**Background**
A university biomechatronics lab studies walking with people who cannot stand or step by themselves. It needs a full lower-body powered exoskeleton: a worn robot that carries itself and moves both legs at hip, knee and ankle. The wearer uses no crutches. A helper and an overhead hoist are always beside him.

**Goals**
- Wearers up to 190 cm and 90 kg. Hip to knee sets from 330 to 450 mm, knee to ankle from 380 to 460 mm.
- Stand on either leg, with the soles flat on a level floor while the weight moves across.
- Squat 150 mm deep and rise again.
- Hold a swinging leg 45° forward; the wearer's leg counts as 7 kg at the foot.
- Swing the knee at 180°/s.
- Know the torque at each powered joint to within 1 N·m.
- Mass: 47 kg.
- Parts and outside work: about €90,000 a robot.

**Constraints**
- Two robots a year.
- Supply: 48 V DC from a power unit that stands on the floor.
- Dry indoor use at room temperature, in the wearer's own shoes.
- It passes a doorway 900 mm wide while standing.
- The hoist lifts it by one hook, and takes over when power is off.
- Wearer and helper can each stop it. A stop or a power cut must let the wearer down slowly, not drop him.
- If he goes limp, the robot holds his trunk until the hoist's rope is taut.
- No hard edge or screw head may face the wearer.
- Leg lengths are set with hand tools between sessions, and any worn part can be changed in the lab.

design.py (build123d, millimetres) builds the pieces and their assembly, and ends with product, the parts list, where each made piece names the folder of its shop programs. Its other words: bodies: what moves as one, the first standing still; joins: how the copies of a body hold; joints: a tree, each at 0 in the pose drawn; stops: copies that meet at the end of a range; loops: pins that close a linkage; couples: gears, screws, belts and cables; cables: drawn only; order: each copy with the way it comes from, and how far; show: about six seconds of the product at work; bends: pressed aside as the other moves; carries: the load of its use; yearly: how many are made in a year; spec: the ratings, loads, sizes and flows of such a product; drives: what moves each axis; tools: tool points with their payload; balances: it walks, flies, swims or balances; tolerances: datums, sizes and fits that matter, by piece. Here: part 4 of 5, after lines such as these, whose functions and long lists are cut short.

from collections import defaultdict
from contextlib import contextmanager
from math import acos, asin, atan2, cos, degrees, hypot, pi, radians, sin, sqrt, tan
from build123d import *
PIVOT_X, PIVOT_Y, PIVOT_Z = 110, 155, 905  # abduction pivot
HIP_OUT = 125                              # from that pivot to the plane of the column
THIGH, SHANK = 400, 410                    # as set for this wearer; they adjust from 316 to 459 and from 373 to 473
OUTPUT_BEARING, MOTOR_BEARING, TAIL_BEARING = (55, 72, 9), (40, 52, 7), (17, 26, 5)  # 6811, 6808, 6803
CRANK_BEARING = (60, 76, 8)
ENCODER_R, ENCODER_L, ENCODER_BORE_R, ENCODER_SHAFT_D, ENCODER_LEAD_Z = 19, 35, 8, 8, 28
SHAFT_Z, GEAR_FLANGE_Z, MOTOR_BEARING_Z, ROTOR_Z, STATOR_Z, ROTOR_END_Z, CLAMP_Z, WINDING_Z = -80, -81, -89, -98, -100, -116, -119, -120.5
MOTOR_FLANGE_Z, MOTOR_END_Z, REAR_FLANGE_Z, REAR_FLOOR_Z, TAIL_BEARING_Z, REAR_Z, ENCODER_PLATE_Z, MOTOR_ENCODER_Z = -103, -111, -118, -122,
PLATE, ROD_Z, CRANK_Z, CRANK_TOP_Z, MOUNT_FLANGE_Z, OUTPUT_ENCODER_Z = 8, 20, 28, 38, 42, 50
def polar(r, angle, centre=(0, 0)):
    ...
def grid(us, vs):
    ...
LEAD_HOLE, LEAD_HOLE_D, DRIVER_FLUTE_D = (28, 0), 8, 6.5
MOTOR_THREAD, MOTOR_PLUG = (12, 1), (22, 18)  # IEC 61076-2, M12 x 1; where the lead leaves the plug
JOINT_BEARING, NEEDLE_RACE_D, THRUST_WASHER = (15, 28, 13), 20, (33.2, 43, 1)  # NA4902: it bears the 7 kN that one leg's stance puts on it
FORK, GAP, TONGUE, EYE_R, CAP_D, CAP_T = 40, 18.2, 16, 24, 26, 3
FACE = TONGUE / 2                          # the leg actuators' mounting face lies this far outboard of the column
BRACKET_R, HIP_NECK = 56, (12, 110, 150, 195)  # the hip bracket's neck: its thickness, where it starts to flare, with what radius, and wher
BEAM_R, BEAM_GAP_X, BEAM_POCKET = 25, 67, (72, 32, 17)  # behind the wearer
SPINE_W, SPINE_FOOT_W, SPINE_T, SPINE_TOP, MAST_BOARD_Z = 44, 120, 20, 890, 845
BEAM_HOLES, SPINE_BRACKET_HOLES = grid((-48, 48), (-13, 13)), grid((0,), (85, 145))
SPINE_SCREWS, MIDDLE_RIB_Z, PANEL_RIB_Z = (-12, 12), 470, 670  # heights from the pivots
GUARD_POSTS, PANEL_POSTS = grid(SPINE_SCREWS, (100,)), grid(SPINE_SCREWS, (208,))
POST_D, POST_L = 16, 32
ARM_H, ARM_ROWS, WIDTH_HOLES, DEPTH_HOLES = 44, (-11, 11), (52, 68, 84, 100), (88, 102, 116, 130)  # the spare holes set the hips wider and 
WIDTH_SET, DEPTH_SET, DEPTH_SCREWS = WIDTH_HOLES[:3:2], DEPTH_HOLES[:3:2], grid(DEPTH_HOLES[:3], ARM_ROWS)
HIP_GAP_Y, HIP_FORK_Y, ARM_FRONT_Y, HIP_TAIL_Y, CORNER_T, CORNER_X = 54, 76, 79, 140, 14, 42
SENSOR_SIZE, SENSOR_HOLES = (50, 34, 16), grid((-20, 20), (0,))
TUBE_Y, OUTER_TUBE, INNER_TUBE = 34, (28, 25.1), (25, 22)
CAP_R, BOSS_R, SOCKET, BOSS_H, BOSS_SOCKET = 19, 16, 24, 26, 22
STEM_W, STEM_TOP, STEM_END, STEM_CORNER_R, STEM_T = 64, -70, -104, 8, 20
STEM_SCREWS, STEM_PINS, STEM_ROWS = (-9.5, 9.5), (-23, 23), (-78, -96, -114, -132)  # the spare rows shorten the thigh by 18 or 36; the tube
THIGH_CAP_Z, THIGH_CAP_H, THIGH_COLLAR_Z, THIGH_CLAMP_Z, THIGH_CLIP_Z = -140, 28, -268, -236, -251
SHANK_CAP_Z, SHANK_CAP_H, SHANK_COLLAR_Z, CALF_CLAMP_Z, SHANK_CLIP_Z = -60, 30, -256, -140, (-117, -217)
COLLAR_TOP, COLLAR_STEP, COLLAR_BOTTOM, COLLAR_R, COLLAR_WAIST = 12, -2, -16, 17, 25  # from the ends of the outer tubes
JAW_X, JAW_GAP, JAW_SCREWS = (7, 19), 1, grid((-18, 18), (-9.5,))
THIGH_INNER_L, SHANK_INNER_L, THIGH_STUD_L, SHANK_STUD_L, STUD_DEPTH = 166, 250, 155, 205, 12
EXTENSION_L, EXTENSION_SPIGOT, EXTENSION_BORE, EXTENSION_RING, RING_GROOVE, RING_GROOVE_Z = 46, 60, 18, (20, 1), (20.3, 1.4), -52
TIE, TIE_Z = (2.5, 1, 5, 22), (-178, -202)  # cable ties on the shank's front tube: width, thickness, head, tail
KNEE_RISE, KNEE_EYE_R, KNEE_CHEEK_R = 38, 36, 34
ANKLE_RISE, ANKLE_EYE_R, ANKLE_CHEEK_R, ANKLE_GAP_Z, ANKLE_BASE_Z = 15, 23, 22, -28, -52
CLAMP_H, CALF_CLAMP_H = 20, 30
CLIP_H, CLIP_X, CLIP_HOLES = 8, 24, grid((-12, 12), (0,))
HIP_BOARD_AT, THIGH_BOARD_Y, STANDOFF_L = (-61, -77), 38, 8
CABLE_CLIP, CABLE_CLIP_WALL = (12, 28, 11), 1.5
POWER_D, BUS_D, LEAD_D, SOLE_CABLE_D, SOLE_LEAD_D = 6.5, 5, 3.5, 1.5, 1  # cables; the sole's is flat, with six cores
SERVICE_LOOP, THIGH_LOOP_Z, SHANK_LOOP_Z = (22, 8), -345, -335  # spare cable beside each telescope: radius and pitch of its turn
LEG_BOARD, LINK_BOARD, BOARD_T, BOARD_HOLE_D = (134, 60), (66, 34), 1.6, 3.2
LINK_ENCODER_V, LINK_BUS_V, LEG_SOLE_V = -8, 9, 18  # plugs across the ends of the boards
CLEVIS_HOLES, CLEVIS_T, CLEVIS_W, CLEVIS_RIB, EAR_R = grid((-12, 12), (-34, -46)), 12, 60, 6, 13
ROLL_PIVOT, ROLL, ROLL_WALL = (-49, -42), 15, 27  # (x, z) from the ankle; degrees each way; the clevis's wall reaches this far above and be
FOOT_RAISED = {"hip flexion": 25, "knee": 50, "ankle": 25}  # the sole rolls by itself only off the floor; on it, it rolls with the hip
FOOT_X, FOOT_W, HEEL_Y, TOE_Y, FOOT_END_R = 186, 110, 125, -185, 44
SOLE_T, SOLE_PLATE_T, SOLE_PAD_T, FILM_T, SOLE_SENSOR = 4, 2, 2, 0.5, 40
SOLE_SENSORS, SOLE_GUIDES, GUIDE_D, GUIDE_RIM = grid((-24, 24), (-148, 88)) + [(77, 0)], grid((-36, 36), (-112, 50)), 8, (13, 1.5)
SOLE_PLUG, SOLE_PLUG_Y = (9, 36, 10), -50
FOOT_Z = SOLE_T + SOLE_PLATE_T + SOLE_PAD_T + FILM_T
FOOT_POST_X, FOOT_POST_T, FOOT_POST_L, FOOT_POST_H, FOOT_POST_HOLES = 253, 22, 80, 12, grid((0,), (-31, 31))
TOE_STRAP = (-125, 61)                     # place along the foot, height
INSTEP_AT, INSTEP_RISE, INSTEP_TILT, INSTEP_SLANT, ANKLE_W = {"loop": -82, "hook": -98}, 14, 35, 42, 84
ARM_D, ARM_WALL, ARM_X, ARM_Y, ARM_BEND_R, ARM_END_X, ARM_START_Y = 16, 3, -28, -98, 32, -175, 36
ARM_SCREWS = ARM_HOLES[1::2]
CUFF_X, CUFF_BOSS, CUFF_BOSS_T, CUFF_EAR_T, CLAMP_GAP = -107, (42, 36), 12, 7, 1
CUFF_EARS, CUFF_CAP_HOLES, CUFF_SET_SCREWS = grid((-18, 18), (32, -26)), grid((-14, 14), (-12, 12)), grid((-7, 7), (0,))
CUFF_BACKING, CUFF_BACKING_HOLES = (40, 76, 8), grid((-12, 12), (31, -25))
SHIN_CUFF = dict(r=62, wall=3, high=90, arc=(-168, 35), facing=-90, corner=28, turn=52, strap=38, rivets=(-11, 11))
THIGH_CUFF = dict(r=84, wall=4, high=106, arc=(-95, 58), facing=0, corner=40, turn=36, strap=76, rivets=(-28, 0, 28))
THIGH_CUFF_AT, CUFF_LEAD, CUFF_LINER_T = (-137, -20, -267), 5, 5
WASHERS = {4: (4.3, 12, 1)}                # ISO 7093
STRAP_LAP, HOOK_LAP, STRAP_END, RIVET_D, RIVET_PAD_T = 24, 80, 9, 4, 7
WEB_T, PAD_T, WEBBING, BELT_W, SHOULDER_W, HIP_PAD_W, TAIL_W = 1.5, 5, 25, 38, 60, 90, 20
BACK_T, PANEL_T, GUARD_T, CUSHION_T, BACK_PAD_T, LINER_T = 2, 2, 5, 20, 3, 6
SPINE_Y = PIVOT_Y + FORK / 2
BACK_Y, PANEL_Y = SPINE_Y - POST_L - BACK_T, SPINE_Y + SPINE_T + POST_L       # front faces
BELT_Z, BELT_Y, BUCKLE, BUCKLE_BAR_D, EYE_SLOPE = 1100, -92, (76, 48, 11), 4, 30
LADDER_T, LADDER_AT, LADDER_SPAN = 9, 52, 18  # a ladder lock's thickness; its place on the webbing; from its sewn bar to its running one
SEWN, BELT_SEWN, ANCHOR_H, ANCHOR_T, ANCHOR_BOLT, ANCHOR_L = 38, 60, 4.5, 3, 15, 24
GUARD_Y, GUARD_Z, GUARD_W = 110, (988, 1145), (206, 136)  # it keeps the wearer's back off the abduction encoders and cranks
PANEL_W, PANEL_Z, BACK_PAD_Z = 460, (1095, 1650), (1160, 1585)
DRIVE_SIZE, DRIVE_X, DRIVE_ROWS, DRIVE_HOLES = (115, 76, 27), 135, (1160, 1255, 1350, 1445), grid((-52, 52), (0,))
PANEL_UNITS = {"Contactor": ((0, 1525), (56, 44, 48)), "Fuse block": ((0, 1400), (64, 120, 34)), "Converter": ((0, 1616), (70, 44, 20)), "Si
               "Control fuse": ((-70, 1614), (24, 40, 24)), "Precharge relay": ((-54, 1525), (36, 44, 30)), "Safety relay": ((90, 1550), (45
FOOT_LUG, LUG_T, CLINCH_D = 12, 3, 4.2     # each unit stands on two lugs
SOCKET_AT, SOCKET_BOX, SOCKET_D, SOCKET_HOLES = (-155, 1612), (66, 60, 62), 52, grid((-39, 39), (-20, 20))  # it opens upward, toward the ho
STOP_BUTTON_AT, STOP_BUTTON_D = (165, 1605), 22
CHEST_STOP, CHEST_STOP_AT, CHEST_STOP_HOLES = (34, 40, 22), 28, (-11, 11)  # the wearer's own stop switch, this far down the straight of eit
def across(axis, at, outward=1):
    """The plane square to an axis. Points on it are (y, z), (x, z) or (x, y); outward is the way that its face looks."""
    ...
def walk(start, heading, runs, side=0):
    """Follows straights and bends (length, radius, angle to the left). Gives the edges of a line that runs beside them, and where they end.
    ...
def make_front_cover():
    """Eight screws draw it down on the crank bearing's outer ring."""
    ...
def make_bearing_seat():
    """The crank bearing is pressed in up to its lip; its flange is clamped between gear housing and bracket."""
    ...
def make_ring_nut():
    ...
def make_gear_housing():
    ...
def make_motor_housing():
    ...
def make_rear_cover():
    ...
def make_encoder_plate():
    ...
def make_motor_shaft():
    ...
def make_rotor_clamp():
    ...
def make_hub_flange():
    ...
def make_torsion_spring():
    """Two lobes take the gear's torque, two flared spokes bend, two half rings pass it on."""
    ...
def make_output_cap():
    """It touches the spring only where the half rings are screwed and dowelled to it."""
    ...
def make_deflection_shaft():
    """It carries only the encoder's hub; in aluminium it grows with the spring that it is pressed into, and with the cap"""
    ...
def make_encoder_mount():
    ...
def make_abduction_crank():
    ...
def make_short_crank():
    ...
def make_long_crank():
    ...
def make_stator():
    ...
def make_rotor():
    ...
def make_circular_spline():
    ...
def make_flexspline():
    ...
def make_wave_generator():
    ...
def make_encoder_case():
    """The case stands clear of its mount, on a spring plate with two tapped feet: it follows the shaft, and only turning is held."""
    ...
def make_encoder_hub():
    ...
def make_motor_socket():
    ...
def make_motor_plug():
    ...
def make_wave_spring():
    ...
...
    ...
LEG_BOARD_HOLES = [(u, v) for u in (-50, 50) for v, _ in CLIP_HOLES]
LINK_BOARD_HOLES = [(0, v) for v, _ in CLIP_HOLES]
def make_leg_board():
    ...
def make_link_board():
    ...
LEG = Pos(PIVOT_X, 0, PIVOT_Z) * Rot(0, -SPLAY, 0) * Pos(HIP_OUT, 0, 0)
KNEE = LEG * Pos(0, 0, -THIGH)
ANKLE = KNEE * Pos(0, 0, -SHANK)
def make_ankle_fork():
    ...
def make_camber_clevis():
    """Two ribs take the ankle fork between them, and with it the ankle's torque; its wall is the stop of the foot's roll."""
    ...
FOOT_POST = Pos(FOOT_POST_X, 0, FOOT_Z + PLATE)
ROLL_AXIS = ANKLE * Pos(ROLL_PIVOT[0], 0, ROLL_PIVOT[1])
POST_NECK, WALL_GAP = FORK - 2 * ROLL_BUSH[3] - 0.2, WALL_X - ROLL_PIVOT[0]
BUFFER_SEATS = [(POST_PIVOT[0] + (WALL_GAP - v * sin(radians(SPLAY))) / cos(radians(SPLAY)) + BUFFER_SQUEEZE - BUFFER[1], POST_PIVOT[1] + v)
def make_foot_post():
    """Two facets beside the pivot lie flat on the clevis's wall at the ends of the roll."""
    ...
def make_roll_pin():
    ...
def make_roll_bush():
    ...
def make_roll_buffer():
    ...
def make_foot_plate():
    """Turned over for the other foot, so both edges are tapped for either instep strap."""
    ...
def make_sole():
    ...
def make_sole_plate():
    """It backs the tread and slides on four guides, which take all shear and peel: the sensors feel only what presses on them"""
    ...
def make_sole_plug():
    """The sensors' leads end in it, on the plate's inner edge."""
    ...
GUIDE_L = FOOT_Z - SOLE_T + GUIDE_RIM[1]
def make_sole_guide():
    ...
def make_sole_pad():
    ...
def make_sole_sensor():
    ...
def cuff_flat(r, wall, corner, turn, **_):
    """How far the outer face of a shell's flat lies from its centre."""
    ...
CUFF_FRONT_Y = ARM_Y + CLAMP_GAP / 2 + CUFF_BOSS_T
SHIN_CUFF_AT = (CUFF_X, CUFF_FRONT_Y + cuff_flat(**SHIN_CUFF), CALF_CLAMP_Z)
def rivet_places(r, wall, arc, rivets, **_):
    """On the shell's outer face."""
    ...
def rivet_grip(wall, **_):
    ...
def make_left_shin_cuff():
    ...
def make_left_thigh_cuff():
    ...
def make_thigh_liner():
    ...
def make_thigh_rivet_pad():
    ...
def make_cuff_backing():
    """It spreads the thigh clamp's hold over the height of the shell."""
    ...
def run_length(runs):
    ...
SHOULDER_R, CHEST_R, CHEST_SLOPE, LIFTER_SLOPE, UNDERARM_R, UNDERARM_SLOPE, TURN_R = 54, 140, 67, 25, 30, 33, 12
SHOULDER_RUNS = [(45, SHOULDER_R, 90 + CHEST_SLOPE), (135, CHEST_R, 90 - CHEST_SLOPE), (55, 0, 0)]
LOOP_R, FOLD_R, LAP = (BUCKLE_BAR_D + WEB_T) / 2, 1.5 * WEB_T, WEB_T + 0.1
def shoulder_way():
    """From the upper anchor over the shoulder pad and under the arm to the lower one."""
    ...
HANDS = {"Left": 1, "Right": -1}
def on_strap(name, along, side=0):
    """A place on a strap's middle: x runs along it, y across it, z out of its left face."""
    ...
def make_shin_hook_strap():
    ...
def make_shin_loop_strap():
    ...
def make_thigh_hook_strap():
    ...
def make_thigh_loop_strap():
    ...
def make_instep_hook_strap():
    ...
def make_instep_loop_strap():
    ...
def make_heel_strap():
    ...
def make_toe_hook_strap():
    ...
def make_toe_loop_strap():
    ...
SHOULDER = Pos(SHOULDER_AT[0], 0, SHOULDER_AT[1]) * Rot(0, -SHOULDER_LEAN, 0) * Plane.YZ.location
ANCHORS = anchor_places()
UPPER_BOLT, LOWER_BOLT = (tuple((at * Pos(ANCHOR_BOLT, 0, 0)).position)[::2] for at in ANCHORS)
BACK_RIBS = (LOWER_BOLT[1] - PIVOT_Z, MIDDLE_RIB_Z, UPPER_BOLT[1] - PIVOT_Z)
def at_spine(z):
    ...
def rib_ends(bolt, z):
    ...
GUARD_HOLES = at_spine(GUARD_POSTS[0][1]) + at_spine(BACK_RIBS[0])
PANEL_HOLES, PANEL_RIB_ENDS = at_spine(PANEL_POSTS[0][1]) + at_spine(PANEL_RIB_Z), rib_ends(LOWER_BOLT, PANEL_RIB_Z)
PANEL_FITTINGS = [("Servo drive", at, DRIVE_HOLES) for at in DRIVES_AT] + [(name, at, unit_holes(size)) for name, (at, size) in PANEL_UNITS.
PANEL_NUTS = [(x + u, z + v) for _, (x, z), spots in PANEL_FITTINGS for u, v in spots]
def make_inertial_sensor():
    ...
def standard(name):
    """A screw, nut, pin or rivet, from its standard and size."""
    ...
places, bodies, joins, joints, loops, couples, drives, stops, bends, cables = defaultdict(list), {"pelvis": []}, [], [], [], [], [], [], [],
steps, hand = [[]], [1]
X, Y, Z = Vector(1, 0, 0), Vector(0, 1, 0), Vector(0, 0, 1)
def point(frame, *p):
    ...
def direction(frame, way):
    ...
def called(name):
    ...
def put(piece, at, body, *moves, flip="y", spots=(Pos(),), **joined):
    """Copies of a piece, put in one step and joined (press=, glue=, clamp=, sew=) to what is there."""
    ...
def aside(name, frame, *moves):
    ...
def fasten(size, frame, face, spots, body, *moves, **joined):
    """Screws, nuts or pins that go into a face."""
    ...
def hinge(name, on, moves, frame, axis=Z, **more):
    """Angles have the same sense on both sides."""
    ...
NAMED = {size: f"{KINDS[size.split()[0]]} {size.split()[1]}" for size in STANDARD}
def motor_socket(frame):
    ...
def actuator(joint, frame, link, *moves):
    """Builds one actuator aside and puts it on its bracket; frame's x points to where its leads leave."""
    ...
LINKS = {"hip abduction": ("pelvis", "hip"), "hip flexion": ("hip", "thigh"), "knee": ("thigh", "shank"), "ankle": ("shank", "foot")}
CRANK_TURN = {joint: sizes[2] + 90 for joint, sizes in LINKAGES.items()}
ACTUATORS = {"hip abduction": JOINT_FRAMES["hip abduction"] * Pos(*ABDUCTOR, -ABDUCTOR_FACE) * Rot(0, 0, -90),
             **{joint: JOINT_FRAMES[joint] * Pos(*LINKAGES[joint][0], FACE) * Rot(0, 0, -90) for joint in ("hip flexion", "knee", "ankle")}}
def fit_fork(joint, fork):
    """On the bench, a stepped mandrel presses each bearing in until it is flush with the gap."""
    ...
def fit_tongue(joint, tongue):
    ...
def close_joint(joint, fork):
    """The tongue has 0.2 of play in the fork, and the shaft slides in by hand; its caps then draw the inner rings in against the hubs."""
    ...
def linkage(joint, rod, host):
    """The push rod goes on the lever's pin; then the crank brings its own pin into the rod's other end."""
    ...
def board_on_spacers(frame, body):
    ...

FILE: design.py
def column(name, top, cap, joint, collar_z, clamps, tongue, rise, lengths):
    """Two telescopic columns: outer tubes bonded in the cap, inner tubes bonded in the tongue, a stud between them to set the length."""
    body, (link, inner, stud) = name.lower(), lengths
    spots, foot, lock = [Pos(*p) for p in TUBES], top * Pos(0, 0, -link), top * Pos(0, 0, collar_z)
    outer = put(f"{name} outer tube", lock, body, Z * -30, spots=spots, glue=cap)
    joined = {"tubes": outer}
    for piece, z in clamps:
        joined[piece] = put(piece, top * Pos(0, 0, z), body, Z * (collar_z - z - 20), flip="z", glue=outer[1:] if piece == "Thigh board clip" else outer)
    put("Length lock", lock, body, Z * -15, glue=outer)
    put(NAMED["ISO4035 M8"], lock * Pos(0, 0, COLLAR_TOP), body, X * -40)
    with aside(f"{called(body)} slide", top, Z * -inner):
        part = fit_tongue(joint, put(tongue, foot, body, flip="x"))
        tubes = put(f"{name} inner tube", foot * Pos(0, 0, rise + BOSS_H - BOSS_SOCKET), body, Z * 30, spots=spots, glue=part)
        put(NAMED[f"ROD M8x{stud}"], foot * Pos(0, 0, rise + BOSS_H - STUD_DEPTH + stud), body, Z * 20)
        put(NAMED["ISO4035 M8"], lock * Pos(0, 0, COLLAR_BOTTOM) * Rot(180, 0, 0), body, Z * -inner)
        for k, (spot, host) in enumerate(zip(spots, tubes) if name == "Thigh" else [], 1):
            end = foot * Pos(0, 0, rise + BOSS_H - BOSS_SOCKET + inner) * spot
            with aside(called(f"tube extension {k}"), end, Z * (EXTENSION_SPIGOT + 5)):
                put("Tube extension", end, body)
                put("Extension ring", end * Pos(0, 0, RING_GROOVE_Z), body, Z * -12, press=host)
    put("Lock jaw", lock, body, X * 15, clamp=tubes)
    fasten("ISO4762 M4x25", lock, across("x", JAW_X[1]), JAW_SCREWS, body)
    return joined


def cuff(name, sizes, at, body):
    """A shell with its straps; the liner follows when the shell is screwed on."""
    shell = put(called(f"{name} cuff").capitalize(), at, body, flip="z")
    webs = [put(f"{name} {half} strap", at, body, Z * 110, flip="z") for half in ("hook", "loop")]
    for place in rivet_places(**sizes):
        put(NAMED[f"ISO7093 M{RIVET_D}"], at * place * Pos(0, 0, -rivet_grip(**sizes)), body, Z * -8)
        put(NAMED[f"RIVET {RIVET_D}x{rivet_grip(**sizes)}"], at * place, body, Z * 12)
    inset = degrees(STRAP_LAP / 2 / sizes["r"])
    for web, angle in zip(webs, (sizes["arc"][1] - inset, sizes["arc"][0] + inset)):
        put(f"{name} rivet pad", at * Rot(0, 0, angle), body, X * -15, glue=web)
    return shell


def strap_screw(frame, axis, edge, along):
    side = 1 if edge > 0 else -1
    fasten("ISO7093 M4", frame, across(axis, edge + side * WEB_T, side), [(along, 0)], "sole")
    fasten("ISO7380 M4x10", frame, across(axis, edge + side * (WEB_T + WASHERS[4][2]), side), [(along, 0)], "sole")


def foot():
    """The foot rolls on one pin, between two buffers, so that its sole stays flat while the hips sway."""
    clevis = put("Camber clevis", ANKLE, "foot", X * -20)
    fasten("ISO4762 M6x50", ANKLE, across("x", FORK / 2), CLEVIS_HOLES, "foot")
    at, floor = Pos(FOOT_X, 0, FOOT_Z + PLATE / 2), Pos(FOOT_X, 0, 0)
    with aside(called("sole"), at, X * -45):
        post = put("Foot post", FOOT_POST, "sole")
        for side in (1, -1):
            put("Roll bush", ROLL_AXIS * Pos(0, side * POST_NECK / 2, 0) * Rot(-90 * side, 0, 0), "sole", Z * 15, press=post)
        buffers = [put("Roll buffer", FOOT_POST * Pos(x, 0, z) * Rot(0, 90, 0), "sole", Z * 25, glue=post) for x, z in BUFFER_SEATS]
        plate = put("Foot plate", at, "sole", Z * -20, flip="z")
        fasten("ISO7380 M8x20", FOOT_POST, across("z", -PLATE, -1), FOOT_POST_HOLES, "sole")
        spots = [Pos(*p) for p in SOLE_SENSORS]
        put("Sole sensor", floor * Pos(0, 0, FOOT_Z - FILM_T), "sole", Z * -10, spots=spots, glue=plate)  # their leads are taped to the plate
        with aside(called("tread"), floor, Z * -10):
            backing = put("Sole plate", floor * Pos(0, 0, SOLE_T + SOLE_PLATE_T / 2), "sole", flip="z")
            put("Sole pad", floor * Pos(0, 0, SOLE_T + SOLE_PLATE_T), "sole", Z * 10, spots=spots, glue=backing)
            put("Sole", floor * Pos(0, 0, SOLE_T / 2), "sole", Z * -10, flip="z", glue=backing)
        put("Sole guide", floor * Pos(0, 0, FOOT_Z - GUIDE_L), "sole", Z * -12, spots=[Pos(*p) for p in SOLE_GUIDES])
        fasten("ISO10642 M4x12", floor, across("z", FOOT_Z - GUIDE_L, -1), SOLE_GUIDES, "sole")
        put("Sole plug", at * Pos(-FOOT_W / 2, SOLE_PLUG_Y, PLATE / 2), "sole", X * -15, glue=plate)
        put("Heel strap", at * Plane.YZ.location, "sole", X * 20, flip="z")
        strap_screw(at, "y", HEEL_Y, 0)
        for half, side in (("loop", -1), ("hook", 1)):
            put(f"Toe {half} strap", at * Pos(0, TOE_STRAP[0], 0) * Plane.XZ.location, "sole", Y * 20, flip="z")
            strap_screw(at, "x", side * FOOT_W / 2, TOE_STRAP[0])
            threaded(f"Instep {half} strap", at, "sole", flip="x")  # they cross the same way on both feet
            strap_screw(at, "x", side * hand[0] * FOOT_W / 2, INSTEP_AT[half])
    put("Roll pin", ROLL_AXIS * Pos(0, -CLEVIS_W / 2, 0) * Rot(90, 0, 0), "foot", Z * 80)
    fasten("ISO7040 M10", ROLL_AXIS, across("y", CLEVIS_W / 2), [(0, 0)], "foot", Z * 20)
    hinge("ankle roll", "foot", "sole", ROLL_AXIS, Y, range=[-ROLL, ROLL], holds_by=[buffers[0], clevis], after={called(joint): angle for joint, angle in FOOT_RAISED.items()})
    stops.extend({"joint": called("ankle roll"), "at": end, "between": [post, clevis]} for end in (-ROLL, ROLL))
    bends.extend([buffer, clevis] for buffer in buffers)


def cuffs():
    at, flat = LEG * Pos(*THIGH_CUFF_AT), cuff_flat(**THIGH_CUFF)
    inside = across("x", flat - THIGH_CUFF["wall"], -1)
    with aside(called("thigh cuff"), at, X * -8, Y * -200):
        shell = cuff("Thigh", THIGH_CUFF, at, "thigh")
        put("Cuff backing", at * Pos(flat, 0, 0), "thigh", X * 15)
        fasten("ISO10642 M5x12", at, inside, CUFF_BACKING_HOLES[1::2], "thigh", Z * 20, Y * 90)
    fasten("ISO10642 M5x25", at, inside, CUFF_BACKING_HOLES[::2], "thigh", Z * 35, Y * -70)
    put("Thigh liner", at, "thigh", Z * -110, flip="z", glue=shell)

    level, at = KNEE * Pos(0, 0, CALF_CLAMP_Z), KNEE * Pos(*SHIN_CUFF_AT)
    clamp, back = level * Pos(CUFF_X, ARM_Y, 0), CUFF_FRONT_Y - ARM_Y
    with aside(called("shin cuff"), at, Y * -200):
        shell = cuff("Shin", SHIN_CUFF, at, "shank")
        plate = put("Cuff plate", clamp, "shank", Y * -20, flip="x")
        fasten("ISO10642 M4x10", clamp, across("y", back + SHIN_CUFF["wall"]), CUFF_EARS, "shank")
        put("Shin liner", at, "shank", Z * 110, flip="z", glue=shell)
        bar = put("Cuff arm", level, "shank", Y * -150, flip="z", clamp=plate)
        put("Cuff cap", clamp, "shank", Y * -20, flip="x", clamp=bar)
        fasten("ISO4762 M4x20", clamp, across("y", -CLAMP_GAP / 2 - CUFF_BOSS_T, -1), CUFF_CAP_HOLES, "shank")
        fasten("ISO4026 M3x3", clamp, across("y", -ARM_D / 2 - 3, -1), CUFF_SET_SCREWS, "shank", Z * 10)  # they keep the cuff from turning on the arm
    fasten("ISO4762 M5x40", level, across("z", -CALF_CLAMP_H / 2, -1), grid((ARM_X,), ARM_SCREWS), "shank")
    fasten("ISO7040 M5", level, across("z", CALF_CLAMP_H / 2), grid((ARM_X,), ARM_SCREWS), "shank")


def leg(beam):
    arm, neck = LEG * Pos(-HIP_OUT, PIVOT_Y, 0), FACE + HIP_NECK[0]
    fit_fork("hip abduction", beam)
    with aside(called("hip tongue"), arm, X * 70):
        tongue = fit_tongue("hip abduction", put("Hip tongue", arm, "hip"))
    close_joint("hip abduction", beam)
    corner = put("Hip corner", LEG, "hip", Y * -30, flip="z")
    fasten("ISO8734 8x28", arm, across("y", TONGUE / 2 - 28), grid(WIDTH_SET, (0,)), "hip", press=corner)
    fasten("ISO4762 M6x30", arm, across("y", TONGUE / 2), grid(WIDTH_SET, ARM_ROWS), "hip")
    fasten("ISO8734 8x40", LEG, across("x", neck - 40), grid(DEPTH_SET, (0,)), "hip", press=corner)
    with aside(called("hip fork"), LEG, X * 45):
        fork = fit_fork("hip flexion", put("Hip fork", LEG, "hip", flip="x"))
    put("Hip bracket", LEG * Pos(FACE + PLATE / 2, 0, 0), "hip", X * 30, flip="z")
    fasten("ISO4762 M6x40", LEG, across("x", neck), DEPTH_SCREWS, "hip")
    with aside(called("hip lever"), LEG, Y * -90):
        lever = fit_tongue("hip flexion", put("Hip lever", LEG, "thigh", flip="x"))
    close_joint("hip flexion", fork)
    fasten("ISO8734 8x32", LEG, across("x", FACE + PLATE - 32), grid(STEM_PINS, STEM_ROWS[:2]), "thigh", press=lever)

    with aside(called("thigh"), LEG, X * -12, Z * -60):
        cap = put("Thigh cap", LEG, "thigh")
        column("Thigh", LEG, cap, "knee", THIGH_COLLAR_Z, [("Thigh clamp", THIGH_CLAMP_Z), ("Thigh board clip", THIGH_CLIP_Z)], "Knee tongue", KNEE_RISE, (THIGH, THIGH_INNER_L, THIGH_STUD_L))
    put("Knee bracket", LEG * Pos(FACE + PLATE / 2, 0, 0), "thigh", X * 30, flip="x")
    fasten("ISO4762 M6x35", LEG, across("x", FACE + PLATE), grid(STEM_SCREWS, STEM_ROWS[:2]), "thigh")

    with aside(called("shank"), KNEE, Z * -110):
        fork = fit_fork("knee", put("Knee fork", KNEE, "shank", flip="x"))
        clamps = [("Board clip", SHANK_CLIP_Z[0]), ("Calf clamp", CALF_CLAMP_Z), ("Board clip", SHANK_CLIP_Z[1])]
        bonded = column("Shank", KNEE, fork, "ankle", SHANK_COLLAR_Z, clamps, "Ankle tongue", ANKLE_RISE, (SHANK, SHANK_INNER_L, SHANK_STUD_L))
        fasten("ISO8734 6x16", KNEE, across("x", FACE + PLATE - 16), ANKLE_BRACKET_PINS, "shank", press=[fork, bonded["Calf clamp"]])
        put("Ankle bracket", KNEE * Pos(FACE + PLATE / 2, 0, 0), "shank", X * 30, flip="x")  # bolted on while the calf clamp's glue is wet, it sets that clamp's height
        fasten("ISO4762 M6x20", KNEE, across("x", FACE + PLATE), ANKLE_BRACKET_HOLES, "shank")
    close_joint("knee", fork)
    for body, host in (("hip", corner), ("thigh", cap), ("shank", fork)):
        put("Cable clip", CABLE_CLIPS[body], body, Z * 15, glue=host)

    with aside(called("ankle fork"), ANKLE, Z * -50):
        ankle = fit_fork("ankle", put("Ankle fork", ANKLE, "foot", flip="x"))
    close_joint("ankle", ankle)
    foot()

    actuator("hip abduction", ACTUATORS["hip abduction"], "pelvis", Z * -130)
    linkage("hip abduction", "Abduction rod", tongue)
    actuator("hip flexion", ACTUATORS["hip flexion"], "hip", Z * -38, Y * 30, Z * -27, Y * 100)
    actuator("knee", ACTUATORS["knee"], "thigh", Z * -65, Y * -130)
    actuator("ankle", ACTUATORS["ankle"], "shank", Z * -65, Y * 130)
    for joint, rod, host in (("hip flexion", "Hip rod", lever), ("knee", "Knee rod", fork), ("ankle", "Ankle rod", ankle)):
        linkage(joint, rod, host)

    board_on_spacers(HIP_BOARD, "thigh")
    for piece, frame, spots, body in (("Link board", THIGH_BOARD, LINK_BOARD_HOLES, "thigh"), ("Leg board", SHANK_BOARD, LEG_BOARD_HOLES, "shank")):
        put(piece, frame, body, Z * 20, flip="x" if piece == "Link board" else "y")
        fasten("TAPPING 2.9x9.5", frame, across("z", BOARD_T), spots, body)
    for z in TIE_Z:
        threaded("Cable tie", KNEE * Pos(0, -TUBE_Y, z), "shank", tie=bonded["tubes"][0])
    cuffs()


OUTBOARD = Plane((0, 0, 0), x_dir=Z, z_dir=X).location  # a board's x runs up the leg
HIP_BOARD = LEG * Pos(FACE - STANDOFF_L, *HIP_BOARD_AT) * Plane.ZY.location
THIGH_BOARD = LEG * Pos(CLIP_X, THIGH_BOARD_Y, THIGH_CLIP_Z) * OUTBOARD * Rot(0, 0, 180)
SHANK_BOARD = KNEE * Pos(CLIP_X, 0, sum(SHANK_CLIP_Z) / 2) * OUTBOARD
INBOARD, LANES = Plane((0, 0, 0), x_dir=Z, z_dir=-X).location, (-33, -41, -49)
CABLE_CLIPS = {"hip": LEG * Pos(LANES[1], PIVOT_Y - (TONGUE + CORNER_T) / 2, -ARM_H / 2) * Plane.YX.location,  # a clip's x runs along its cables
               "thigh": LEG * Pos(-FACE - STEM_T, 0, THIGH_CAP_Z - THIGH_CAP_H / 2) * INBOARD, "shank": KNEE * Pos(-FORK / 2, 0, SHANK_CAP_Z - SHANK_CAP_H / 2) * INBOARD}
SPINE = Pos(0, SPINE_Y, PIVOT_Z)
MAST_BOARD = SPINE * Pos(SPINE_W / 2 + STANDOFF_L, SPINE_T / 2, MAST_BOARD_Z) * Plane.YZ.location
SENSOR = Pos(0, PIVOT_Y, PIVOT_Z + BEAM_R)


def on_panel(x, z):
    """On the panel's back: x as in the robot, y downward, z backward."""
    return Pos(x, PANEL_Y + PANEL_T, z) * Rot(-90, 0, 0)


def pelvis():
    beam = put("Pelvis beam", Pos(0, PIVOT_Y, PIVOT_Z), "pelvis")
    put("Inertial sensor", SENSOR, "pelvis", Z * 20)
    fasten("ISO4762 M3x8", SENSOR, across("z", LUG_T), SENSOR_HOLES, "pelvis")
    put("Spine", SPINE, "pelvis", Y * 20)
    put("Lifting eye", SPINE * Pos(0, SPINE_T / 2, SPINE_TOP), "pelvis", Z * 25)
    put("Abduction bracket", SPINE * Pos(0, SPINE_T + PLATE / 2, 0), "pelvis", Y * 20)
    fasten("ISO4762 M8x45", SPINE, across("y", SPINE_T + PLATE), BEAM_HOLES, "pelvis")
    fasten("ISO4762 M6x20", SPINE, across("y", SPINE_T + PLATE), SPINE_BRACKET_HOLES, "pelvis")
    return beam

def back():
    put("Post", SPINE * Pos(0, SPINE_T, 0) * Rot(-90, 0, 0), "pelvis", Z * 20, spots=[Pos(x, -z) for x, z in PANEL_POSTS])
    with aside("panel", Pos(), Y * 20):
        panel = put("Panel", Pos(0, PANEL_Y, 0), "pelvis")
        fasten("CLINCH M3", Pos(), across("y", PANEL_Y, -1), PANEL_NUTS, "pelvis", Z * 5, press=panel)
        put("Long rib", SPINE * Pos(0, SPINE_T, PANEL_RIB_Z), "pelvis", Y * -20)
        fasten("ISO7380 M6x12", Pos(), across("y", PANEL_Y + PANEL_T), PANEL_RIB_ENDS, "pelvis")
    fasten("ISO7380 M6x50", Pos(), across("y", PANEL_Y + PANEL_T), PANEL_HOLES, "pelvis")
    for piece, at, spots in PANEL_FITTINGS:
        put(piece, on_panel(*at), "pelvis", Z * 40)
        fasten("ISO4762 M3x8", on_panel(*at), across("z", LUG_T), spots, "pelvis")
    put("Stop button", on_panel(*STOP_BUTTON_AT), "pelvis", Z * 40)
    put("Button nut", on_panel(*STOP_BUTTON_AT) * Pos(0, 0, -PANEL_T), "pelvis", Z * -40)

    forward, face = SPINE * Plane.XZ.location, across("y", BACK_Y, -1)
    for piece, z in zip(("Long rib", "Short rib", "Short rib"), BACK_RIBS):
        put(piece, SPINE * Pos(0, 0, z) * Rot(0, 0, 180), "pelvis", Y * 40)
    plate = put("Back plate", Pos(0, BACK_Y, 0), "pelvis", Y * -60)
    fasten("ISO7380 M6x50", Pos(), face, at_spine(BACK_RIBS[1]) + at_spine(BACK_RIBS[2]), "pelvis")
    fasten("ISO7380 M6x12", Pos(), face, rib_ends(UPPER_BOLT, MIDDLE_RIB_Z), "pelvis")
    put("Guard post", forward, "pelvis", Z * 20, spots=[Pos(*p) for p in GUARD_POSTS])
    put("Guard spacer", forward * Pos(0, 0, POST_L + BACK_T), "pelvis", Z * 20, spots=[Pos(x, BACK_RIBS[0]) for x in SPINE_SCREWS])
    guard = put("Back guard", Pos(0, GUARD_Y, 0), "pelvis", Y * -200)
    fasten("ISO10642 M6x80", Pos(), across("y", GUARD_Y, -1), GUARD_HOLES, "pelvis")
    put("Guard pad", Pos(0, GUARD_Y, 0), "pelvis", Y * -40, glue=guard)
    waist = put("Hip pad", Pos(0, 0, BELT_Z), "pelvis", Y * -200, glue=guard)
    cushion = put("Back cushion", Pos(0, BACK_Y, 0), "pelvis", Y * -40, glue=plate)
    return put("Back pad", Pos(0, BACK_Y - CUSHION_T, 0), "pelvis", Y * -40, glue=cushion), waist


def on_shoulder(along):
    """On the webbing of a shoulder pad: y runs along it, z out of it."""
    return SHOULDER * on_strap("Shoulder pad", along) * Rot(0, 180, 90) * Pos(0, 0, PAD_T / 2 + WEB_T)


CHEST = on_shoulder(run_length(SHOULDER_RUNS[:2]) + CHEST_STOP_AT)


def harness(pad):
    board_on_spacers(MAST_BOARD, "pelvis")
    shoulder = put("Shoulder pad", SHOULDER, "pelvis", X * -100, flip="z", sew=pad)
    put("Shoulder liner", SHOULDER, "pelvis", Z * 80, flip="z", glue=shoulder)
    start, heading, runs = shoulder_way()
    with aside(called("shoulder strap"), SHOULDER, Z * 80):
        put("Ladder lock", SHOULDER * Pos(walk(start, heading, runs[:3])[1]) * Rot(0, 0, -UNDERARM_SLOPE) * Pos(LADDER_AT, -LOOP_R, 0), "pelvis", flip="z")
        for anchor in ANCHORS:
            put("Strap anchor", anchor, "pelvis", Z * 20, flip="z")
        web = threaded("Shoulder webbing", SHOULDER, sew=shoulder)
        threaded("Shoulder tail", SHOULDER)
    fasten("ISO7380 M6x16", Pos(), across("y", BACK_Y - ANCHOR_T, -1), [UPPER_BOLT, LOWER_BOLT], "pelvis")
    put("Chest loop", on_shoulder(run_length(SHOULDER_RUNS[:1]) + 95), "pelvis", Z * 20, flip="x", sew=web)
    if hand[0] > 0:
        put("Chest stop", CHEST, "pelvis", Z * 20)
        fasten("ISO7093 M4", CHEST, across("z", -WEB_T - PAD_T, -1), grid((0,), CHEST_STOP_HOLES), "pelvis")
        fasten("ISO7380 M4x16", CHEST, across("z", -WEB_T - PAD_T - WASHERS[4][2], -1), grid((0,), CHEST_STOP_HOLES), "pelvis")


def threaded(piece, at, body="pelvis", flip="z", **joined):
    name = put(piece, at, body, flip=flip, **joined)
    steps[-1][-1]["in_place"] = "threaded"
    return name


def belt(waist):
    put("Buckle", Pos(0, BELT_Y - LOOP_R, BELT_Z), "pelvis", Y * -40)
    halves = []
    for side, hand[0] in HANDS.items():
        halves.append(threaded(f"{side} belt", Pos(0, 0, BELT_Z), sew=waist))
    joins.append([*halves, "sew"])


def build():
    beam = pelvis()
    for hand[0] in (1, -1):
        leg(beam)
    hand[0] = 1
    pad, waist = back()
    for hand[0] in (1, -1):
        harness(pad)
    hand[0] = 1
    belt(waist)


# ================================================================ wiring
# 48 V, 80 A at most: from the power unit beside the hoist, which has the main fuse, through the tether socket and the two-pole contactor to the fuse block, in two cores of 10 mm2.
#   The precharge relay lies across the contactor. At every start and reset it first fills the drives' links through 22 ohm (2.2 A, 0.5 s), and only at 90% passes the safety relay's output on to the contactor's coil.
#   Mirror contacts of both lie in the safety relay's reset loop, so that a welded pole bars the next start.
#   Fuse block -> eight servo drives (2 x 1.5 mm2, fused 15 A) -> plug and socket on each of the eight motors (3 x 1 mm2 for 10 A, 16 A peak, and five cores for the Hall sensors). There are no holding brakes and no fans.
#   Fuse block -> shunt regulator, which stays on the drives' side of the contactor and burns what they feed back.
# 48 V, 2 A: from ahead of the contactor through the control fuse to the converter, and on to the safety relay.
#   The wearer's switch on the chest and the helper's button on the panel lie in series in both of its input channels. When either opens, the drives brake the joints to rest under control;
#   half a second later the relay drops their safe-torque-off inputs (by way of the signal block) and the contactor. Each drive then shorts its motor, so that a loaded knee sinks at some 15 degrees
#   a second until the hoist's rope is taut. Power comes back only when the switch is released and the relay's reset button is pressed.
# 12 V, 2 A: from the converter to the signal block, whose ways are fused, and down each side's bus. That draws 0.4 A, and the last board still has 11.7 V.
#   A regulator on each board makes 5 V, 0.5 A for its own chips, encoders and sensors.
# 5 V, 1 A: from the converter's second output through the signal block to the four abduction encoders and the inertial sensor.
# Signals: the control computer stands off the robot; its lines come through the tether socket to the signal block, and from there to each drive's set-point and enable input.
#   Abduction encoders and inertial sensor -> signal block. Hip encoders -> link board on the spine. Knee encoders -> link board on the knee bracket.
#   Ankle spring encoder -> link board on the thigh. Five sole sensors -> sole plug -> six cores (5 V and five returns) -> leg board, which also takes the ankle motor encoder.
#   One RS-485 bus a side runs from board to board to the signal block.
# The motor encoders count turns without power, so every joint's angle is known at switch-on.
# Of the ties that bundle the cables between their clips, only those on the shanks are drawn
DARK, WHITE, RED = "black rubber", "#d8d6d0 plastic", "#a8404c plastic"
WORLD, TERMINAL_Z = Pos(), BOARD_T + 3


def via(body, frame, *points):
    """Points on one body; three more numbers give the cable's direction there."""
    return [(called(body), Vector(*point(frame, *p[:3])), Vector(*direction(frame, Vector(*p[3:]))) if p[3:] else None) for p in points]


def cable(d, finish, *stretches):
    points, through = [p for stretch in stretches for p in stretch], []
    for k, (body, at, way) in enumerate(points):
        way = way or (at - points[k - 1][1]).normalized() + (points[k + 1][1] - at).normalized()
        through.append([body, [round(v, 2) for v in at], [round(v, 3) for v in way.normalized()]])
    cables.append({"d": d, "finish": finish, "through": through})


def motor_lead(joint):
    long, high = MOTOR_PLUG
    return via(LINKS[joint][0], motor_socket(ACTUATORS[joint]), (long, 0, high, 1, 0, 0))


def motor_encoder_lead(joint):
    return via(LINKS[joint][0], ACTUATORS[joint], (ENCODER_R + 3, 0, MOTOR_ENCODER_Z - ENCODER_LEAD_Z, 1, 0, 0))


def spring_encoder_lead(joint):
    return via(f"{joint} crank", ACTUATORS[joint] * Rot(0, 0, CRANK_TURN[joint]), (-ENCODER_R - 3, 0, OUTPUT_ENCODER_Z + ENCODER_LEAD_Z, -1, 0, 0))


def terminal(body, frame, size, end, v, into=True):
    """The mouth of a plug at one end of a board."""
    return via(body, frame, (end * (size[0] / 2 - 1), v, TERMINAL_Z, -end if into else end, 0, 0))


def plug(at, high, u=0, v=0, into=True):
    """A plug on top of a unit on the panel."""
    return via("pelvis", on_panel(*at), (u, v, high, 0, 0, -1 if into else 1))


def over_panel(x, z, high, *way):
    return via("pelvis", WORLD, (x, PANEL_Y + PANEL_T + high, z, *way))


def unit_plug(name, u=0, v=0, into=True):
    at, size = PANEL_UNITS[name]
    return plug(at, size[2], u, v, into)


def arch(d, finish, start, end, rise):
    """A jumper between two plugs on the panel."""
    middle = (start[0][1] + end[0][1]) / 2
    cable(d, finish, start, [("pelvis", Vector(middle.X, max(start[0][1].Y, end[0][1].Y) + rise, middle.Z), end[0][1] - start[0][1])], end)


def clipped(body, lane):
    long, _, high = CABLE_CLIP
    return via(body, CABLE_CLIPS[body], *((x, lane, high / 2, 1, 0, 0) for x in (-long / 2, long / 2)))


def service_loop(body, x, y):
    """A turn of spare cable on the way up a telescope, which the longest setting draws out. It ends at x, on the side of the column."""
    (r, pitch), (frame, z) = SERVICE_LOOP, {"thigh": (LEG, THIGH_LOOP_Z), "shank": (KNEE, SHANK_LOOP_Z)}[body]
    return via(body, frame, *((x + (pitch if x > 0 else -pitch) * (1 - angle / 360), *polar(r, angle, (y - r, z)), 0, *polar(1, angle + 90)) for angle in range(0, 361, 45)))


def past_hip(x):
    """Up through the hip's axis, where flexing takes no length, then under the hip actuator and up behind it."""
    return via("hip", LEG, (x, 0, 0, 0, 1, 1), (x, 65, -6)) + clipped("hip", x - LANES[1]) + via("hip", LEG, (x, 235, -72), (x, 300, -30), (x, 312, 50))


def wire_side():
    plug_z, plug_v = DRIVE_SIZE[2] - 8, DRIVE_SIZE[1] / 2 - 5
    motor_ways = [
        [motor_lead("hip abduction"), via("pelvis", WORLD, (106, 365, 938), (155, 355, 975), (200, 320, 1050))],
        [motor_lead("hip flexion"), via("hip", LEG, (-146, 264, -82), (-122, 306, -58), (-72, 320, -10), (-58, 320, 60))],
        [motor_lead("knee"), via("thigh", LEG, (-126, -151, -184), (-75, -104, -198), (-36, -30, -202)), clipped("thigh", 0), via("thigh", LEG, (LANES[1], -14, -60)), past_hip(LANES[1])],
        [motor_lead("ankle"), via("shank", KNEE, (-130, 112, -208), (-72, 72, -180), (-48, 42, -114)), clipped("shank", 8), via("shank", KNEE, (LANES[0], 0, 0)),
         service_loop("thigh", LANES[0], 25), via("thigh", LEG, (-26, 66, -265), (-33, 38, -208)), clipped("thigh", 8), via("thigh", LEG, (LANES[0], -4, -55)), past_hip(LANES[0])]]
    for joint, (body, _) in LINKS.items():  # from the winding to the socket
        cable(BUS_D, DARK, via(body, ACTUATORS[joint], (*LEAD_HOLE, WINDING_Z, 0, 0, -1), (*LEAD_HOLE, ENCODER_PLATE_Z + 5, 0, 0, -1)))
    for k, (row, way) in enumerate(zip(DRIVE_ROWS, motor_ways)):
        high, drive = 46 + 8 * k, (DRIVE_X, row)
        rise = [over_panel(214, 1090, high, 0, 0, 1)] if k else []
        cable(POWER_D, DARK, *way, *rise, over_panel(214, row - plug_v - 30, high, 0, 0, 1), over_panel(186, row - plug_v, high, -1, 0, 0), plug(drive, plug_z, 24, plug_v))
        arch(BUS_D, RED, unit_plug("Fuse block", 22, 42 - 24 * k, False), plug(drive, plug_z, -24, -plug_v), 36 + 5 * k)
        arch(LEAD_D, WHITE, unit_plug("Signal block", 22, -6 - 12 * k, False), plug(drive, plug_z, -24, plug_v), 26 + 5 * k)

    cable(LEAD_D, DARK, motor_encoder_lead("hip abduction"), via("pelvis", WORLD, (70, 385, 978), (50, 400, 1010), (30, 360, 1100)), over_panel(22, 1165, 55), unit_plug("Signal block", 22, 54))
    cable(LEAD_D, DARK, spring_encoder_lead("hip abduction"), via("pelvis", WORLD, (34, 130, 985), (34, 160, 958), (36, 183, 985), (36, 184, 1064), (34, 204, 1087), (26, 245, 1085)), over_panel(14, 1140, 55), unit_plug("Signal block", 10, 54))
    edge, top = PANEL_W / 2 + 8, PANEL_Z[1]
    cable(LEAD_D, WHITE, motor_encoder_lead("hip flexion"), via("hip", LEG, (-160, 255, -52), (-130, 300, -56), (-40, 325, -20), (-12, 320, 70)),
          via("pelvis", WORLD, (edge, 265, 1110), (edge + 4, 228, 1280), (200, 208, 1400), (222, 205, 1520), (190, 180, 1620), (135, 150, top + 75), (66, 118, top + 96)), terminal("pelvis", MAST_BOARD, LINK_BOARD, -1, LINK_ENCODER_V))
    cable(LEAD_D, DARK, spring_encoder_lead("hip flexion"), via("hip", LEG, (70, 240, -56), (20, 262, -68), (-4, 305, -35), (0, 318, 60)),
          via("pelvis", WORLD, (edge + 6, 275, 1110), (edge - 4, 262, 1300), (edge + 6, 250, 1500), (edge + 8, 245, 1640), (170, 255, top + 70), (70, 256, top + 90)), terminal("pelvis", MAST_BOARD, LINK_BOARD, 1, LINK_ENCODER_V))
    cable(LEAD_D, DARK, motor_encoder_lead("knee"), via("thigh", LEG, (-160, -145, -160), (-125, -120, -168), (-40, -78, -162), (-10, -69, -135)), terminal("thigh", HIP_BOARD, LINK_BOARD, -1, LINK_ENCODER_V))
    cable(LEAD_D, DARK, spring_encoder_lead("knee"), via("thigh", LEG, (82, -104, -108), (56, -72, -62), (35, -69, -18), (12, -69, -8)), terminal("thigh", HIP_BOARD, LINK_BOARD, 1, LINK_ENCODER_V))
    cable(LEAD_D, DARK, spring_encoder_lead("ankle"), via("shank", KNEE, (90, 75, -95), (80, 50, -30), (46, 0, 0)), service_loop("thigh", 48, 30), terminal("thigh", THIGH_BOARD, LINK_BOARD, 1, LINK_ENCODER_V))
    cable(LEAD_D, DARK, motor_encoder_lead("ankle"), via("shank", KNEE, (-150, 120, -200), (-90, 80, -200), (-36, 30, -172), (-25, -10, -163)),
          via("shank", KNEE, *((TIED_X, -TUBE_Y, z, 0, 0, -1) for z in TIE_Z), (-23, -42, -232), (-14, -60, -268), (18, -50, -282), (32, -12, -268)), terminal("shank", SHANK_BOARD, LEG_BOARD, -1, 0))

    cable(BUS_D, DARK, terminal("shank", SHANK_BOARD, LEG_BOARD, 1, 0, False), via("shank", KNEE, (34, 6, -55), (36, 0, 0)), service_loop("thigh", 32, 38), terminal("thigh", THIGH_BOARD, LINK_BOARD, 1, LINK_BUS_V))
    cable(BUS_D, DARK, terminal("thigh", THIGH_BOARD, LINK_BOARD, -1, LINK_BUS_V, False), via("thigh", LEG, (27, 54, -196), (8, 70, -186), (-22, 58, -214), (-33, 12, -208)), clipped("thigh", -8),
          via("thigh", LEG, (-33.5, -26, -130, 0, -1, 0.1), (-18, -47, -127, 0.8, -0.4, 0.3)), terminal("thigh", HIP_BOARD, LINK_BOARD, -1, LINK_BUS_V))
    cable(BUS_D, RED, terminal("thigh", HIP_BOARD, LINK_BOARD, 1, LINK_BUS_V, False), via("thigh", LEG, (-24, -46, -14)), past_hip(LANES[2]),
          via("pelvis", WORLD, (edge - 10, 320, 1100), (edge + 12, 235, 1230), (190, 205, 1330), (178, 200, 1500), (172, 176, 1630), (135, 140, top + 100), (70, 112, top + 120)), terminal("pelvis", MAST_BOARD, LINK_BOARD, -1, LINK_BUS_V))
    cable(BUS_D, WHITE, terminal("pelvis", MAST_BOARD, LINK_BOARD, 1, LINK_BUS_V, False), over_panel(48, top + 85, 30), over_panel(52, 1600, 50), over_panel(40, 1490, 90), over_panel(12, 1340, 90), unit_plug("Signal block", 10, -54))

    sole, z, edge = Pos(FOOT_X, 0, 0), FOOT_Z - SOLE_LEAD_D / 2, FOOT_W / 2
    for (k, (x, y)), pole in grid(enumerate(SOLE_SENSORS), (-0.6, 0.6)):  # a pair of wires from each sensor
        way, lane = 1 if y < 0 else -1, SOLE_PLUG_Y + (-7, 11, -3, 7, 2)[k] + pole
        start = [(x + pole, y + way * SOLE_SENSOR / 2, z, 0, way, 0), (x + pole, lane - way * 10, z, 0, way, 0), (x - 10, lane, z, -1, 0, 0)] if y else [(x - SOLE_SENSOR / 2, pole, z, -1, 0, 0), (0, lane, z, -1, 0, 0)]
        cable(SOLE_LEAD_D, DARK, via("sole", sole, *start, (-edge, lane, z, -1, 0, 0)))
    lane, z = SOLE_PLUG_Y - 13, FOOT_Z - SOLE_LEAD_D - SOLE_CABLE_D / 2  # back across the sole, under those wires
    cable(SOLE_CABLE_D, DARK, via("sole", sole, (-edge, lane, z, 1, 0, 0), (edge + 8, lane, z, 1, 0, 0)), via("foot", ANKLE, (-12, -60, -76), (28, -28, -38), (32, 0, 0)),
          service_loop("shank", 26, 0), via("shank", KNEE, (28, -14 * hand[0], -285)), terminal("shank", SHANK_BOARD, LEG_BOARD, -1, hand[0] * LEG_SOLE_V))


def wire_panel():
    socket = lambda u, v: plug(SOCKET_AT, SOCKET_BOX[2], u, v, False)
    arch(12, DARK, socket(12, 12), unit_plug("Contactor", -14, 0), 46)
    arch(12, RED, unit_plug("Contactor", 14, 0, False), unit_plug("Fuse block", 0, -54), 28)
    arch(8, WHITE, socket(-12, 12), unit_plug("Signal block", 0, -42), 110)
    arch(LEAD_D, RED, unit_plug("Contactor", -14, -14, False), unit_plug("Control fuse", 0, 12), 24)
    arch(LEAD_D, RED, unit_plug("Control fuse", 0, -12, False), unit_plug("Converter", -20, 0), 30)
    arch(LEAD_D, RED, unit_plug("Converter", 20, 0, False), unit_plug("Signal block", 0, -18), 70)
    arch(BUS_D, RED, unit_plug("Fuse block", -22, -52, False), unit_plug("Shunt regulator", 40, 8), 34)
    arch(LEAD_D, RED, unit_plug("Converter", 8, 12, False), unit_plug("Safety relay", -14, -24), 24)
    arch(LEAD_D, RED, unit_plug("Contactor", -22, 14, False), unit_plug("Precharge relay", -8, 14), 22)
    arch(LEAD_D, RED, unit_plug("Precharge relay", 8, 6, False), unit_plug("Contactor", 14, 15), 28)
    arch(LEAD_D, WHITE, unit_plug("Safety relay", -14, -6, False), unit_plug("Precharge relay", -8, -14), 52)
    arch(LEAD_D, RED, unit_plug("Precharge relay", 8, -14, False), unit_plug("Contactor", 16, -16), 30)
    arch(LEAD_D, WHITE, unit_plug("Contactor", 23, 12, False), unit_plug("Safety relay", -14, 10), 22)
    arch(LEAD_D, WHITE, unit_plug("Safety relay", 0, 26, False), unit_plug("Signal block", 10, -30), 84)
    x, top = STOP_BUTTON_AT[0], PANEL_Z[1]
    cable(BUS_D, RED, via("pelvis", on_panel(*STOP_BUTTON_AT), (0, 0, -28, 0, 0, -1)), via("pelvis", WORLD, (x - 6, 182, 1630), (x - 18, 205, top + 18), (x - 40, 262, top + 12)),
          over_panel(112, 1610, 72), unit_plug("Safety relay", 14, -24))
    over_pad = [p for along in (190, 130, 85) for p in via("pelvis", on_shoulder(along + 60), (-20, 0, 6))]
    cable(LEAD_D, WHITE, via("pelvis", CHEST, (-10, -CHEST_STOP[1] / 2, 8, 0, -1, 0)), over_pad, via("pelvis", WORLD, (150, 110, 1630), (146, 160, top + 22), (120, 250, top + 26)),
          over_panel(94, 1620, 74), unit_plug("Safety relay", 0, -24))
    cable(LEAD_D, DARK, via("pelvis", SENSOR, (0, 0, SENSOR_SIZE[2], 0, 0, 1)), via("pelvis", WORLD, (10, 157, 972), (30, 164, 1005), (29, 174, 1040), (28, 182, 1074), (28, 204, 1087), (8, 245, 1085)), over_panel(0, 1135, 58), unit_plug("Signal block", 0, 54))


build()
for hand[0] in (1, -1):
    wire_side()
hand[0] = 1
wire_panel()


def copies(piece, shape):
    return [at * shape for at in places[piece]]


if __name__ == "__main__":
    assembly = Compound(children=[
        *copies("Pelvis beam", make_pelvis_beam()),  # Pelvis beam
        *copies("Inertial sensor", make_inertial_sensor()),  # Inertial sensor
        *copies("Cap screw M3x8", standard("ISO4762 M3x8")),  # Cap screw M3x8
        *copies("Spine", make_spine()),  # Spine
        *copies("Lifting eye", make_lifting_eye()),  # Lifting eye
        *copies("Abduction bracket", make_abduction_bracket()),  # Abduction bracket
        *copies("Cap screw M8x45", standard("ISO4762 M8x45")),  # Cap screw M8x45
        *copies("Cap screw M6x20", standard("ISO4762 M6x20")),  # Cap screw M6x20
        *copies("Joint bearing outer ring", bearing_ring(JOINT_BEARING, outer=True)),  # Joint bearing outer ring
        *copies("Joint bearing inner ring", bearing_ring(JOINT_BEARING, outer=False)),  # Joint bearing inner ring
        *copies("Hip tongue", make_hip_tongue()),  # Hip tongue
        *copies("Joint hub", make_joint_hub()),  # Joint hub
        *copies("Thrust washer", make_thrust_washer()),  # Thrust washer
        *copies("Joint shaft", make_joint_shaft()),  # Joint shaft
        *copies("Joint cap", make_joint_cap()),  # Joint cap
        *copies("Button screw M6x12", standard("ISO7380 M6x12")),  # Button screw M6x12
        *copies("Dowel 8x40", standard("ISO8734 8x40")),  # Dowel 8x40
        *copies("Hip corner", make_hip_corner()),  # Hip corner
        *copies("Dowel 8x28", standard("ISO8734 8x28")),  # Dowel 8x28
        *copies("Cap screw M6x30", standard("ISO4762 M6x30")),  # Cap screw M6x30
        *copies("Hip fork", make_hip_fork()),  # Hip fork
        *copies("Hip bracket", make_hip_bracket()),  # Hip bracket
        *copies("Cap screw M6x40", standard("ISO4762 M6x40")),  # Cap screw M6x40
        *copies("Hip lever", make_hip_lever()),  # Hip lever
        *copies("Dowel 8x32", standard("ISO8734 8x32")),  # Dowel 8x32
        *copies("Thigh cap", make_thigh_cap()),  # Thigh cap
        *copies("Thigh outer tube", tube(OUTER_TUBE, THIGH_OUTER_L)),  # Thigh outer tube
        *copies("Thigh clamp", make_thigh_clamp()),  # Thigh clamp
        *copies("Thigh board clip", make_thigh_board_clip()),  # Thigh board clip
        *copies("Length lock", make_length_lock()),  # Length lock
        *copies("Thin nut M8", standard("ISO4035 M8")),  # Thin nut M8
        *copies("Knee tongue", make_knee_tongue()),  # Knee tongue
        *copies("Thigh inner tube", tube(INNER_TUBE, THIGH_INNER_L)),  # Thigh inner tube
        *copies("Tube extension", make_tube_extension()),  # Tube extension
        *copies("Extension ring", make_extension_ring()),  # Extension ring
        *copies("Stud M8x155", standard("ROD M8x155")),  # Stud M8x155
        *copies("Lock jaw", make_lock_jaw()),  # Lock jaw
        *copies("Cap screw M4x25", standard("ISO4762 M4x25")),  # Cap screw M4x25
        *copies("Knee bracket", make_knee_bracket()),  # Knee bracket
        *copies("Cap screw M6x35", standard("ISO4762 M6x35")),  # Cap screw M6x35
        *copies("Knee fork", make_knee_fork()),  # Knee fork
        *copies("Shank outer tube", tube(OUTER_TUBE, SHANK_OUTER_L)),  # Shank outer tube
        *copies("Board clip", make_board_clip()),  # Board clip
        *copies("Calf clamp", make_calf_clamp()),  # Calf clamp
        *copies("Ankle tongue", make_ankle_tongue()),  # Ankle tongue
        *copies("Shank inner tube", tube(INNER_TUBE, SHANK_INNER_L)),  # Shank inner tube
        *copies("Stud M8x205", standard("ROD M8x205")),  # Stud M8x205
        *copies("Dowel 6x16", standard("ISO8734 6x16")),  # Dowel 6x16
        *copies("Ankle bracket", make_ankle_bracket()),  # Ankle bracket
        *copies("Cable clip", make_cable_clip()),  # Cable clip
        *copies("Ankle fork", make_ankle_fork()),  # Ankle fork
        *copies("Camber clevis", make_camber_clevis()),  # Camber clevis
        *copies("Cap screw M6x50", standard("ISO4762 M6x50")),  # Cap screw M6x50
        *copies("Foot post", make_foot_post()),  # Foot post
        *copies("Roll bush", make_roll_bush()),  # Roll bush
        *copies("Roll buffer", make_roll_buffer()),  # Roll buffer
        *copies("Foot plate", make_foot_plate()),  # Foot plate
        *copies("Button screw M8x20", standard("ISO7380 M8x20")),  # Button screw M8x20
        *copies("Sole sensor", make_sole_sensor()),  # Sole sensor
        *copies("Sole plate", make_sole_plate()),  # Sole plate
        *copies("Sole pad", make_sole_pad()),  # Sole pad
        *copies("Sole", make_sole()),  # Sole
        *copies("Sole guide", make_sole_guide()),  # Sole guide
        *copies("Countersunk screw M4x12", standard("ISO10642 M4x12")),  # Countersunk screw M4x12
        *copies("Instep loop strap", make_instep_loop_strap()),  # Instep loop strap
        *copies("Washer M4", standard("ISO7093 M4")),  # Washer M4
        *copies("Button screw M4x10", standard("ISO7380 M4x10")),  # Button screw M4x10
        *copies("Instep hook strap", make_instep_hook_strap()),  # Instep hook strap
        *copies("Toe loop strap", make_toe_loop_strap()),  # Toe loop strap
        *copies("Toe hook strap", make_toe_hook_strap()),  # Toe hook strap
        *copies("Heel strap", make_heel_strap()),  # Heel strap
        *copies("Sole plug", make_sole_plug()),  # Sole plug
        *copies("Roll pin", make_roll_pin()),  # Roll pin
        *copies("Lock nut M10", standard("ISO7040 M10")),  # Lock nut M10
        *copies("Gear housing", make_gear_housing()),  # Gear housing
        *copies("Hub flange", make_hub_flange()),  # Hub flange
        *copies("Output bearing outer ring", bearing_ring(OUTPUT_BEARING, outer=True)),  # Output bearing outer ring
        *copies("Output bearing inner ring", bearing_ring(OUTPUT_BEARING, outer=False)),  # Output bearing inner ring
        *copies("Dowel 5x16", standard("ISO8734 5x16")),  # Dowel 5x16
        *copies("Dowel 6x28", standard("ISO8734 6x28")),  # Dowel 6x28
        *copies("Spring pin 5x16", standard("ISO8748 5x16")),  # Spring pin 5x16
        *copies("Flexspline", make_flexspline()),  # Flexspline
        *copies("Cap screw M5x16", standard("ISO4762 M5x16")),  # Cap screw M5x16
        *copies("Gear seal", make_gear_seal()),  # Gear seal
        *copies("Circular spline", make_circular_spline()),  # Circular spline
        *copies("Cap screw M3x12", standard("ISO4762 M3x12")),  # Cap screw M3x12
        *copies("Torsion spring", make_torsion_spring()),  # Torsion spring
        *copies("Deflection shaft", make_deflection_shaft()),  # Deflection shaft
        *copies("Cap screw M5x20", standard("ISO4762 M5x20")),  # Cap screw M5x20
        *copies("Output cap", make_output_cap()),  # Output cap
        *copies("Cap screw M4x16", standard("ISO4762 M4x16")),  # Cap screw M4x16
        *copies("Bearing seat", make_bearing_seat()),  # Bearing seat
        *copies("Crank bearing outer ring", bearing_ring(CRANK_BEARING, outer=True)),  # Crank bearing outer ring
        *copies("Crank bearing inner ring", bearing_ring(CRANK_BEARING, outer=False)),  # Crank bearing inner ring
        *copies("Front cover", make_front_cover()),  # Front cover
        *copies("Ring nut", make_ring_nut()),  # Ring nut
        *copies("Motor housing", make_motor_housing()),  # Motor housing
        *copies("Motor bearing outer ring", bearing_ring(MOTOR_BEARING, outer=True)),  # Motor bearing outer ring
        *copies("Motor bearing inner ring", bearing_ring(MOTOR_BEARING, outer=False)),  # Motor bearing inner ring
        *copies("Stator", make_stator()),  # Stator
        *copies("Motor shaft", make_motor_shaft()),  # Motor shaft
        *copies("Rotor", make_rotor()),  # Rotor
        *copies("Rotor clamp", make_rotor_clamp()),  # Rotor clamp
        *copies("Button screw M3x8", standard("ISO7380 M3x8")),  # Button screw M3x8
        *copies("Tail bearing outer ring", bearing_ring(TAIL_BEARING, outer=True)),  # Tail bearing outer ring
        *copies("Tail bearing inner ring", bearing_ring(TAIL_BEARING, outer=False)),  # Tail bearing inner ring
        *copies("Rear cover", make_rear_cover()),  # Rear cover
        *copies("Wave spring", make_wave_spring()),  # Wave spring
        *copies("Encoder plate", make_encoder_plate()),  # Encoder plate
        *copies("Motor socket", make_motor_socket()),  # Motor socket
        *copies("Encoder case", make_encoder_case()),  # Encoder case
        *copies("Encoder hub", make_encoder_hub()),  # Encoder hub
        *copies("Set screw M3x3", standard("ISO4026 M3x3")),  # Set screw M3x3
        *copies("Wave generator", make_wave_generator()),  # Wave generator
        *copies("Cap screw M3x16", standard("ISO4762 M3x16")),  # Cap screw M3x16
        *copies("Cap screw M4x20", standard("ISO4762 M4x20")),  # Cap screw M4x20
        *copies("Motor plug", make_motor_plug()),  # Motor plug
        *copies("Abduction crank", make_abduction_crank()),  # Abduction crank
        *copies("Encoder mount", make_encoder_mount()),  # Encoder mount
        *copies("Abduction rod", make_abduction_rod()),  # Abduction rod
        *copies("Rod end", make_rod_end()),  # Rod end
        *copies("Rod end ball", make_rod_ball()),  # Rod end ball
        *copies("Lever pin", make_lever_pin()),  # Lever pin
        *copies("Crank pin", make_crank_pin()),  # Crank pin

        *copies("Plain washer M8", standard("ISO7089 M8")),  # Plain washer M8
        *copies("Plain washer M10", standard("ISO7089 M10")),  # Plain washer M10
        *copies("Lock nut M8", standard("ISO7040 M8")),  # Lock nut M8
        *copies("Short crank", make_short_crank()),  # Short crank
        *copies("Long crank", make_long_crank()),  # Long crank
        *copies("Hip rod", make_hip_rod()),  # Hip rod
        *copies("Knee rod", make_knee_rod()),  # Knee rod
        *copies("Stud M8x85", standard("ROD M8x85")),  # Stud M8x85
        *copies("Female rod end", make_female_rod_end()),  # Female rod end
        *copies("Female rod end ball", make_rod_ball()),  # Female rod end ball
        *copies("Ankle rod", make_ankle_rod()),  # Ankle rod
        *copies("Spacer 3x8", standard("SPACER 3x8")),  # Spacer 3x8
        *copies("Link board", make_link_board()),  # Link board
        *copies("Tapping screw 2.9x9.5", standard("TAPPING 2.9x9.5")),  # Tapping screw 2.9x9.5
        *copies("Leg board", make_leg_board()),  # Leg board
        *copies("Cable tie", make_cable_tie()),  # Cable tie
        *copies("Left thigh cuff", make_left_thigh_cuff()),  # Left thigh cuff
        *copies("Thigh hook strap", make_thigh_hook_strap()),  # Thigh hook strap
        *copies("Thigh loop strap", make_thigh_loop_strap()),  # Thigh loop strap
        *copies("Rivet 4x6.5", standard("RIVET 4x6.5")),  # Rivet 4x6.5
        *copies("Thigh rivet pad", make_thigh_rivet_pad()),  # Thigh rivet pad
        *copies("Thigh liner", make_thigh_liner()),  # Thigh liner
        *copies("Cuff backing", make_cuff_backing()),  # Cuff backing
        *copies("Countersunk screw M5x12", standard("ISO10642 M5x12")),  # Countersunk screw M5x12
        *copies("Countersunk screw M5x25", standard("ISO10642 M5x25")),  # Countersunk screw M5x25
        *copies("Left shin cuff", make_left_shin_cuff()),  # Left shin cuff
        *copies("Shin hook strap", make_shin_hook_strap()),  # Shin hook strap
        *copies("Shin loop strap", make_shin_loop_strap()),  # Shin loop strap
